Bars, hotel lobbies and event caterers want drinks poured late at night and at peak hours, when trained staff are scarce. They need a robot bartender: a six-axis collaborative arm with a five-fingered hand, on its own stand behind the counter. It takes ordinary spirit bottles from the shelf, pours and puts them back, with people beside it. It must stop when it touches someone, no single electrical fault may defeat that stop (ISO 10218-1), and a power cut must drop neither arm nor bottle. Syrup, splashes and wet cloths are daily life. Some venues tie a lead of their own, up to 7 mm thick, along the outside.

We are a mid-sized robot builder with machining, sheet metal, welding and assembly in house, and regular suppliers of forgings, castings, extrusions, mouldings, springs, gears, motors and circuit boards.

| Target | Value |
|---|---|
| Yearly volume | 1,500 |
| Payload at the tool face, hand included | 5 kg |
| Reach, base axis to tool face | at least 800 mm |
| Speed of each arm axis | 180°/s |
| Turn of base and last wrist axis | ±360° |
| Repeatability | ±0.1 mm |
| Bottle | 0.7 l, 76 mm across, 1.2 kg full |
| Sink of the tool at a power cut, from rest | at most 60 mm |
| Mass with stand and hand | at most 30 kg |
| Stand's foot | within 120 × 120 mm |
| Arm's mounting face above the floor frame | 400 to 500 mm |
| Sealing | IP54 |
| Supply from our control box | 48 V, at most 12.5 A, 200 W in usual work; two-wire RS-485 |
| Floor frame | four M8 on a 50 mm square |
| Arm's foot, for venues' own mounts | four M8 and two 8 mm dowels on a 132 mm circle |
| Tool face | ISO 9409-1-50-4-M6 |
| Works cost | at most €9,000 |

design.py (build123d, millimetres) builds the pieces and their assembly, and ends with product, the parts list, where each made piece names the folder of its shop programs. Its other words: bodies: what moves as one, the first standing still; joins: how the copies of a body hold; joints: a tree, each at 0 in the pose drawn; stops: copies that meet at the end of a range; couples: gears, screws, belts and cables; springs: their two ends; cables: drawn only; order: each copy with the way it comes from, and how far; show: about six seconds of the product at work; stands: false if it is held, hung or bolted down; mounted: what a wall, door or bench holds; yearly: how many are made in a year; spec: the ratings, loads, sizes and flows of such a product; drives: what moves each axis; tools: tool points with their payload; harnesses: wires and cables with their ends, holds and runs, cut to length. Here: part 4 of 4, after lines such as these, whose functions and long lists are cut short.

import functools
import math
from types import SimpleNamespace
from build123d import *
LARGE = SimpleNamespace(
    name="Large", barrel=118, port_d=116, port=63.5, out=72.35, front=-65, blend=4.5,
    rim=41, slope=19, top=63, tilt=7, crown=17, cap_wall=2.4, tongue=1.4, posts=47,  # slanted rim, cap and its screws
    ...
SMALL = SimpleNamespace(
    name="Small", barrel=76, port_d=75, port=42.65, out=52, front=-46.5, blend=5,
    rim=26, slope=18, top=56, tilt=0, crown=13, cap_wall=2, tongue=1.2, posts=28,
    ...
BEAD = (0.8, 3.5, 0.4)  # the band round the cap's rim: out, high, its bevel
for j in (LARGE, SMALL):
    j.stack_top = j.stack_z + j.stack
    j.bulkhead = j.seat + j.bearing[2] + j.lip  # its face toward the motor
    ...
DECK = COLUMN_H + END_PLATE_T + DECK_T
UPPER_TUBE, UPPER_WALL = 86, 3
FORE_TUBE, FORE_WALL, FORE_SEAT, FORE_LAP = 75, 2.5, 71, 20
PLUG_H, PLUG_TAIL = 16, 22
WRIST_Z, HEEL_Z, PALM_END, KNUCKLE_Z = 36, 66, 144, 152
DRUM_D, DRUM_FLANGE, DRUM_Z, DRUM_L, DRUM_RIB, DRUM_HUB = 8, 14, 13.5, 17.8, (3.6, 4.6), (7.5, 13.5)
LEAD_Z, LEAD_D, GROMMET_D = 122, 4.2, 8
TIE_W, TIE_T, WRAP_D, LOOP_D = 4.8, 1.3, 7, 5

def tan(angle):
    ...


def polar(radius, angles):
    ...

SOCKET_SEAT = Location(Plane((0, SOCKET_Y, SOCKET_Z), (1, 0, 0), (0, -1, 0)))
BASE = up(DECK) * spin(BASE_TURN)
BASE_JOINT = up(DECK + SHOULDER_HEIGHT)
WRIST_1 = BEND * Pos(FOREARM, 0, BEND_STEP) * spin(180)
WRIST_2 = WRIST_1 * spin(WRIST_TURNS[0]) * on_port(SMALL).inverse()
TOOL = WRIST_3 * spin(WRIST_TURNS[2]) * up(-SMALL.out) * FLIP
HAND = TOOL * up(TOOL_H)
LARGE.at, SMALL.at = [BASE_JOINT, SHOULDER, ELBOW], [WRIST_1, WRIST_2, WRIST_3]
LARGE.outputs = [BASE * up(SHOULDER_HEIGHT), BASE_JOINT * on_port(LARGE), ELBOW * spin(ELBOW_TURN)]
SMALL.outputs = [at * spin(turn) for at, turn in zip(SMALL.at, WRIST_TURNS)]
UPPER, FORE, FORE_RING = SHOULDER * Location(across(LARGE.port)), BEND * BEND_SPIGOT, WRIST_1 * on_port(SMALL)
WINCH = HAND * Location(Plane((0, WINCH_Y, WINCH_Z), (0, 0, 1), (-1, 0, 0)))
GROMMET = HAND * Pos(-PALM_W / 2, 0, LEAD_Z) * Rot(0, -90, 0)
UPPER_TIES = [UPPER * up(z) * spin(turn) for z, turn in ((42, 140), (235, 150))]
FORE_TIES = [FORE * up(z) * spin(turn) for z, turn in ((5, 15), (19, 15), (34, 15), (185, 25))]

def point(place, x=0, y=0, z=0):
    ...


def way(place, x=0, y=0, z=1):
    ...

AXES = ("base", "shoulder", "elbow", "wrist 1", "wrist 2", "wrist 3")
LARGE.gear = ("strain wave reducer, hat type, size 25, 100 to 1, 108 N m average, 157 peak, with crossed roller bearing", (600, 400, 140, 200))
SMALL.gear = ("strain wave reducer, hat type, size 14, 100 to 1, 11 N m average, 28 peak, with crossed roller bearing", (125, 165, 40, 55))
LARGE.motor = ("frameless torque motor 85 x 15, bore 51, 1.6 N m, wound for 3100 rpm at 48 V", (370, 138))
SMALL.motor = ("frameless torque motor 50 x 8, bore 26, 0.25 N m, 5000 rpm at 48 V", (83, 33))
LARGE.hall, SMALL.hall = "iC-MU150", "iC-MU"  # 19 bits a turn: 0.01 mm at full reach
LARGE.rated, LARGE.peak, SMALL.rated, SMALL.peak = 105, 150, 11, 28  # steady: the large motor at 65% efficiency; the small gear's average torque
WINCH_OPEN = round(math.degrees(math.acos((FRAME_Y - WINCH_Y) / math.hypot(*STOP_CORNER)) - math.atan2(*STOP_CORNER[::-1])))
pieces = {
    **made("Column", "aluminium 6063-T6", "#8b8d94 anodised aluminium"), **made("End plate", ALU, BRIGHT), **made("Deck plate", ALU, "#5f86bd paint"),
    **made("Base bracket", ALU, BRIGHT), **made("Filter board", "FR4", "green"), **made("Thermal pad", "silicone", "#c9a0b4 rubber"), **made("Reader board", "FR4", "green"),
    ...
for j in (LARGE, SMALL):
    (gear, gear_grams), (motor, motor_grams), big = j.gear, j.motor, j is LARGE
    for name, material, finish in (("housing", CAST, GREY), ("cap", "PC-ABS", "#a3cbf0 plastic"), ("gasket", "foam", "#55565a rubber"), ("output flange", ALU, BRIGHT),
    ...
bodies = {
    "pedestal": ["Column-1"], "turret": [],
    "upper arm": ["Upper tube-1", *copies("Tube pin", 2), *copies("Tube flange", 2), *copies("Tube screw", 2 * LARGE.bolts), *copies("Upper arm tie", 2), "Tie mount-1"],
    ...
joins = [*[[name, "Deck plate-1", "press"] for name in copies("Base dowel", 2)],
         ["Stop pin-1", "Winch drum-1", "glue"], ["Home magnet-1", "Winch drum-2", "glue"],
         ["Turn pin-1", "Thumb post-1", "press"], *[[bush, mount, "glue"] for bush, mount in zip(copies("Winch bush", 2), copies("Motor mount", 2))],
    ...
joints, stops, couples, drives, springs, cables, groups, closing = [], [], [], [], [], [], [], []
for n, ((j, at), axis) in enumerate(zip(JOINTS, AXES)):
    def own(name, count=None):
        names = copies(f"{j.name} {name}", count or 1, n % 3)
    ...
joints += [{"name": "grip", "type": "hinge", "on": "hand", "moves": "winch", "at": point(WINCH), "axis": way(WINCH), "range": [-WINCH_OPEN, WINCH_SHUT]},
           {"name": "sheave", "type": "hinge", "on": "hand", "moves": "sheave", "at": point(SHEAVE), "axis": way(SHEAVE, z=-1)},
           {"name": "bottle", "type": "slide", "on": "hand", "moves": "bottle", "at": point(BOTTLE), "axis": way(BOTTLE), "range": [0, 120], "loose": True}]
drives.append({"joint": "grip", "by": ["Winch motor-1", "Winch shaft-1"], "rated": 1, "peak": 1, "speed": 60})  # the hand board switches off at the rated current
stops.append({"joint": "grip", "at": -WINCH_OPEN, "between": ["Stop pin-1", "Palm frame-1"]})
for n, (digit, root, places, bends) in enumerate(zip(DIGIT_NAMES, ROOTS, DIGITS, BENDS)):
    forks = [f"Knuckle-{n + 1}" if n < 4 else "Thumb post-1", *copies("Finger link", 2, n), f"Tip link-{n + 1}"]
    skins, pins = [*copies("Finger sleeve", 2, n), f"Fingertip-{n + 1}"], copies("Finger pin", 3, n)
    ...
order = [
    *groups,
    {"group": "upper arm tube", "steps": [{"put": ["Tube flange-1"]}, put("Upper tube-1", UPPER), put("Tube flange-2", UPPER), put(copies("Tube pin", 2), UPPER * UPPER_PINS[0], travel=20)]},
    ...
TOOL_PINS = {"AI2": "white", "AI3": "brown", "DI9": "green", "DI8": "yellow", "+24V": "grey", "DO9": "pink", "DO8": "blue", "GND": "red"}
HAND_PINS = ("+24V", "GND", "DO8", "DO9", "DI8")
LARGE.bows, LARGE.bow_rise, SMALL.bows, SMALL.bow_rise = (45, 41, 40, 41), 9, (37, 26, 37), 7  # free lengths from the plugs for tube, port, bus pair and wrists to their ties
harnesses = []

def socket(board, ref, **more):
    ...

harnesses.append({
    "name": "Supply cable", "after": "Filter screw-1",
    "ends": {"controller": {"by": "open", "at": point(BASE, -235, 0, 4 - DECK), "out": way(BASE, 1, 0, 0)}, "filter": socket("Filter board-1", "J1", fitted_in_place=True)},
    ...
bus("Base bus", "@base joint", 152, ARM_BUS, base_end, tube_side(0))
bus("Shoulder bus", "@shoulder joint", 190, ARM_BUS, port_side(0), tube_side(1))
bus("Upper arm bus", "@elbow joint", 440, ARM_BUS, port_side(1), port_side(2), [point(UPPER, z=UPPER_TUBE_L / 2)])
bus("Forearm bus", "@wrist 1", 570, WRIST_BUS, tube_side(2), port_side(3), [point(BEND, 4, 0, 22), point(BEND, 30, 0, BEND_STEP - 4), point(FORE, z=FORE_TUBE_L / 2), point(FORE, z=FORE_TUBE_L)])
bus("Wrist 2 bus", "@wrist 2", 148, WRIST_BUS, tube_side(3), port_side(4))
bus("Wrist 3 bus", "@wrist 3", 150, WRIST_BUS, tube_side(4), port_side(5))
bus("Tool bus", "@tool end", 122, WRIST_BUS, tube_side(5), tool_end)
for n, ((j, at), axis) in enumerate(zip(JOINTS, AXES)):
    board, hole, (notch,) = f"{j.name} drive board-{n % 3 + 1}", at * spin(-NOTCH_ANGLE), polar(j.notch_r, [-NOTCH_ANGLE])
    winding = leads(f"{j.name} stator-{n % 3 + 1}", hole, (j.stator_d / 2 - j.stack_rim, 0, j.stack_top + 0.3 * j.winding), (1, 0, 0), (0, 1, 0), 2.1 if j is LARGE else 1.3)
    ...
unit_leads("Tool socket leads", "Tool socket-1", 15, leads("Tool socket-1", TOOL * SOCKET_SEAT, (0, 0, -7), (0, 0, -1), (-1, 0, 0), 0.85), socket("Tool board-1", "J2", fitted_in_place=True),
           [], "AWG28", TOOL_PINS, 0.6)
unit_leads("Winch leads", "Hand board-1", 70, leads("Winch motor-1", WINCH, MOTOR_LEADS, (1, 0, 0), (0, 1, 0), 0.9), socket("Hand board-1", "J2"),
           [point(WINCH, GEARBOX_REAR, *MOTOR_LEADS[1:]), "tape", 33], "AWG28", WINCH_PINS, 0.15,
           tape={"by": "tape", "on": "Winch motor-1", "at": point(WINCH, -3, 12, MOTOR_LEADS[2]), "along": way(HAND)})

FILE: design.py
harnesses.append({
    "name": "Hand lead", "after": "Grommet-1",
    "ends": {"tool": {"on": "Tool socket-1", "drawn": "Tool plug-1", "by": "M8 8", "at": point(TOOL * SOCKET_SEAT, 0, PLUG_TAIL, PLUG_H), "out": way(TOOL)},
             "hand": socket("Hand board-1", "J1", fitted_in_place=True, after="Hand board-1")},
    "holds": {"grommet": {"by": "Grommet-1", "at": point(GROMMET), "along": way(GROMMET)}},
    "runs": [["tool", 160, point(HAND, -28, -30, 55), point(HAND, -56, -7, 102), "grommet", 31, "hand"]],
    "cables": [{"kind": "5x0.14 cable", "d": LEAD_D, "from": "tool", "to": "hand",
                "cores": [[net, str(list(TOOL_PINS).index(net) + 1), str(pin), TOOL_PINS[net], 0.35 if pin < 3 else 0.01] for pin, net in enumerate(HAND_PINS, 1)]}]})

cables.append({"d": WRAP_D, "finish": "black plastic", "through": [[body, point(place, *at)] for body, place, *stations in (
    ("pedestal", BASE, (-235, -30, 5 - DECK), (-130, -30, 26 - DECK), (-76, -32, 120 - DECK), (-70, -34, -120), (-72, -38, -20)),
    ("turret", BASE_JOINT, *[(*polar(64, [a])[0], z) for a, z in ((205, -52), (230, -24), (255, 0), (280, 22))], (44, -48, 44), (74, -26, 57)),
    ("upper arm", UPPER, (-62, 20, 6)),
    *[("upper arm", tie, *[((UPPER_TUBE + WRAP_D) / 2, 0, z) for z in (-8, 8)]) for tie in UPPER_TIES],
    ("upper arm", UPPER, (0, 56, 266), (50, 36, 262), (76, -8, 250), (46, -55, 222)),
    ("forearm", FORE, (10, 92, -50), (38, 48, -40), (46, 18, -16)),
    *[("forearm", tie, ((FORE_TUBE + WRAP_D) / 2, 0, 0)) for tie in FORE_TIES[:3]],
    ("forearm", FORE, (44, 24, 52), (46, 66, 90), (42, 30, 155)),
    ("forearm", FORE_TIES[3], *[((FORE_TUBE + WRAP_D) / 2, 0, z) for z in (-8, 8)]),
    ("forearm", FORE, (29, 35, 220), (0, 47, 250)), ("forearm", WRIST_1, (66, 22, -44), (44, -26, -52)),
    ("wrist link 1", WRIST_2, (42, -15, 50), (16, 2, 61), (16, 36, 48), (20, 44, 10), (32, 40, -24)),
    ("hand", HAND, (-44, 26, -16), (-39, 12, 10), (-29, 2, 26), (-27, 0, WRIST_Z + 2))) for at in stations]})
# A turn of the wrap lies under the cap's rim on the base joint and on wrist 2; over the port it rides up onto the rim.
for body, j, place in (("turret", LARGE, BASE_JOINT), ("wrist link 1", SMALL, WRIST_2)):
    cables.append({"d": LOOP_D, "finish": "black plastic", "through": [
        [body, point(place, x, y, j.rim + x * tan(j.slope) + LOOP_D * (x / j.barrel - 0.3))] for x, y in polar((j.barrel + LOOP_D) / 2 + BEAD[0], range(0, 361, 20))]})

product = {
    "name": "Six-axis collaborative arm with a five-fingered hand",
    "yearly": 1500,
    "pieces": pieces, "bodies": bodies, "joins": joins, "joints": joints, "stops": stops, "couples": couples, "drives": drives,
    "springs": springs, "cables": cables, "harnesses": harnesses, "order": order,
    "tools": [{"on": "Tool flange-1", "at": point(HAND), "payload_kg": 5}],
    "show": [{"move": {"wrist 3": -45}, "seconds": 0.5},
             {"move": {"base": 60, "shoulder": 14, "elbow": 10, "wrist 1": -4, "wrist 2": -25}, "seconds": 1},
             {"move": {"grip": -WINCH_OPEN}, "seconds": 2.1, "steady": True}, {"move": {"grip": 0}, "seconds": 2.1, "steady": True},
             {"move": {"base": 25, "shoulder": -18, "elbow": 0, "wrist 1": 18, "wrist 2": 0}, "seconds": 0.7},
             {"move": {"base": -10, "shoulder": -5, "elbow": 8, "wrist 1": 13, "wrist 2": -10}, "seconds": 0.7},
             {"move": {"wrist 3": 70}, "seconds": 1},
             {"move": dict.fromkeys(AXES, 0), "seconds": 0.7}],
    "stands": False, "mounted": ["Column-1"],  # bolted to a floor frame
    # Mass: the arm's 18.4 kg, and as estimates the pedestal's 5.7, the hand's 0.7 and the bottle's 0.5.
    # IP54 is the arm's rating; the hand is open at its knuckles
    "spec": {"grams": 25300, "volts": 48, "watts": 200, "ip": 54, "mates": [["Base bracket-1", "PCD 132"], ["Tool flange-1", "PCD 50"]],
             "loads": [{"on": "Winch drum-1", "newtons": 245, "way": way(HAND), "at": point(WINCH, z=DRUM_Z + 4)}]},
}
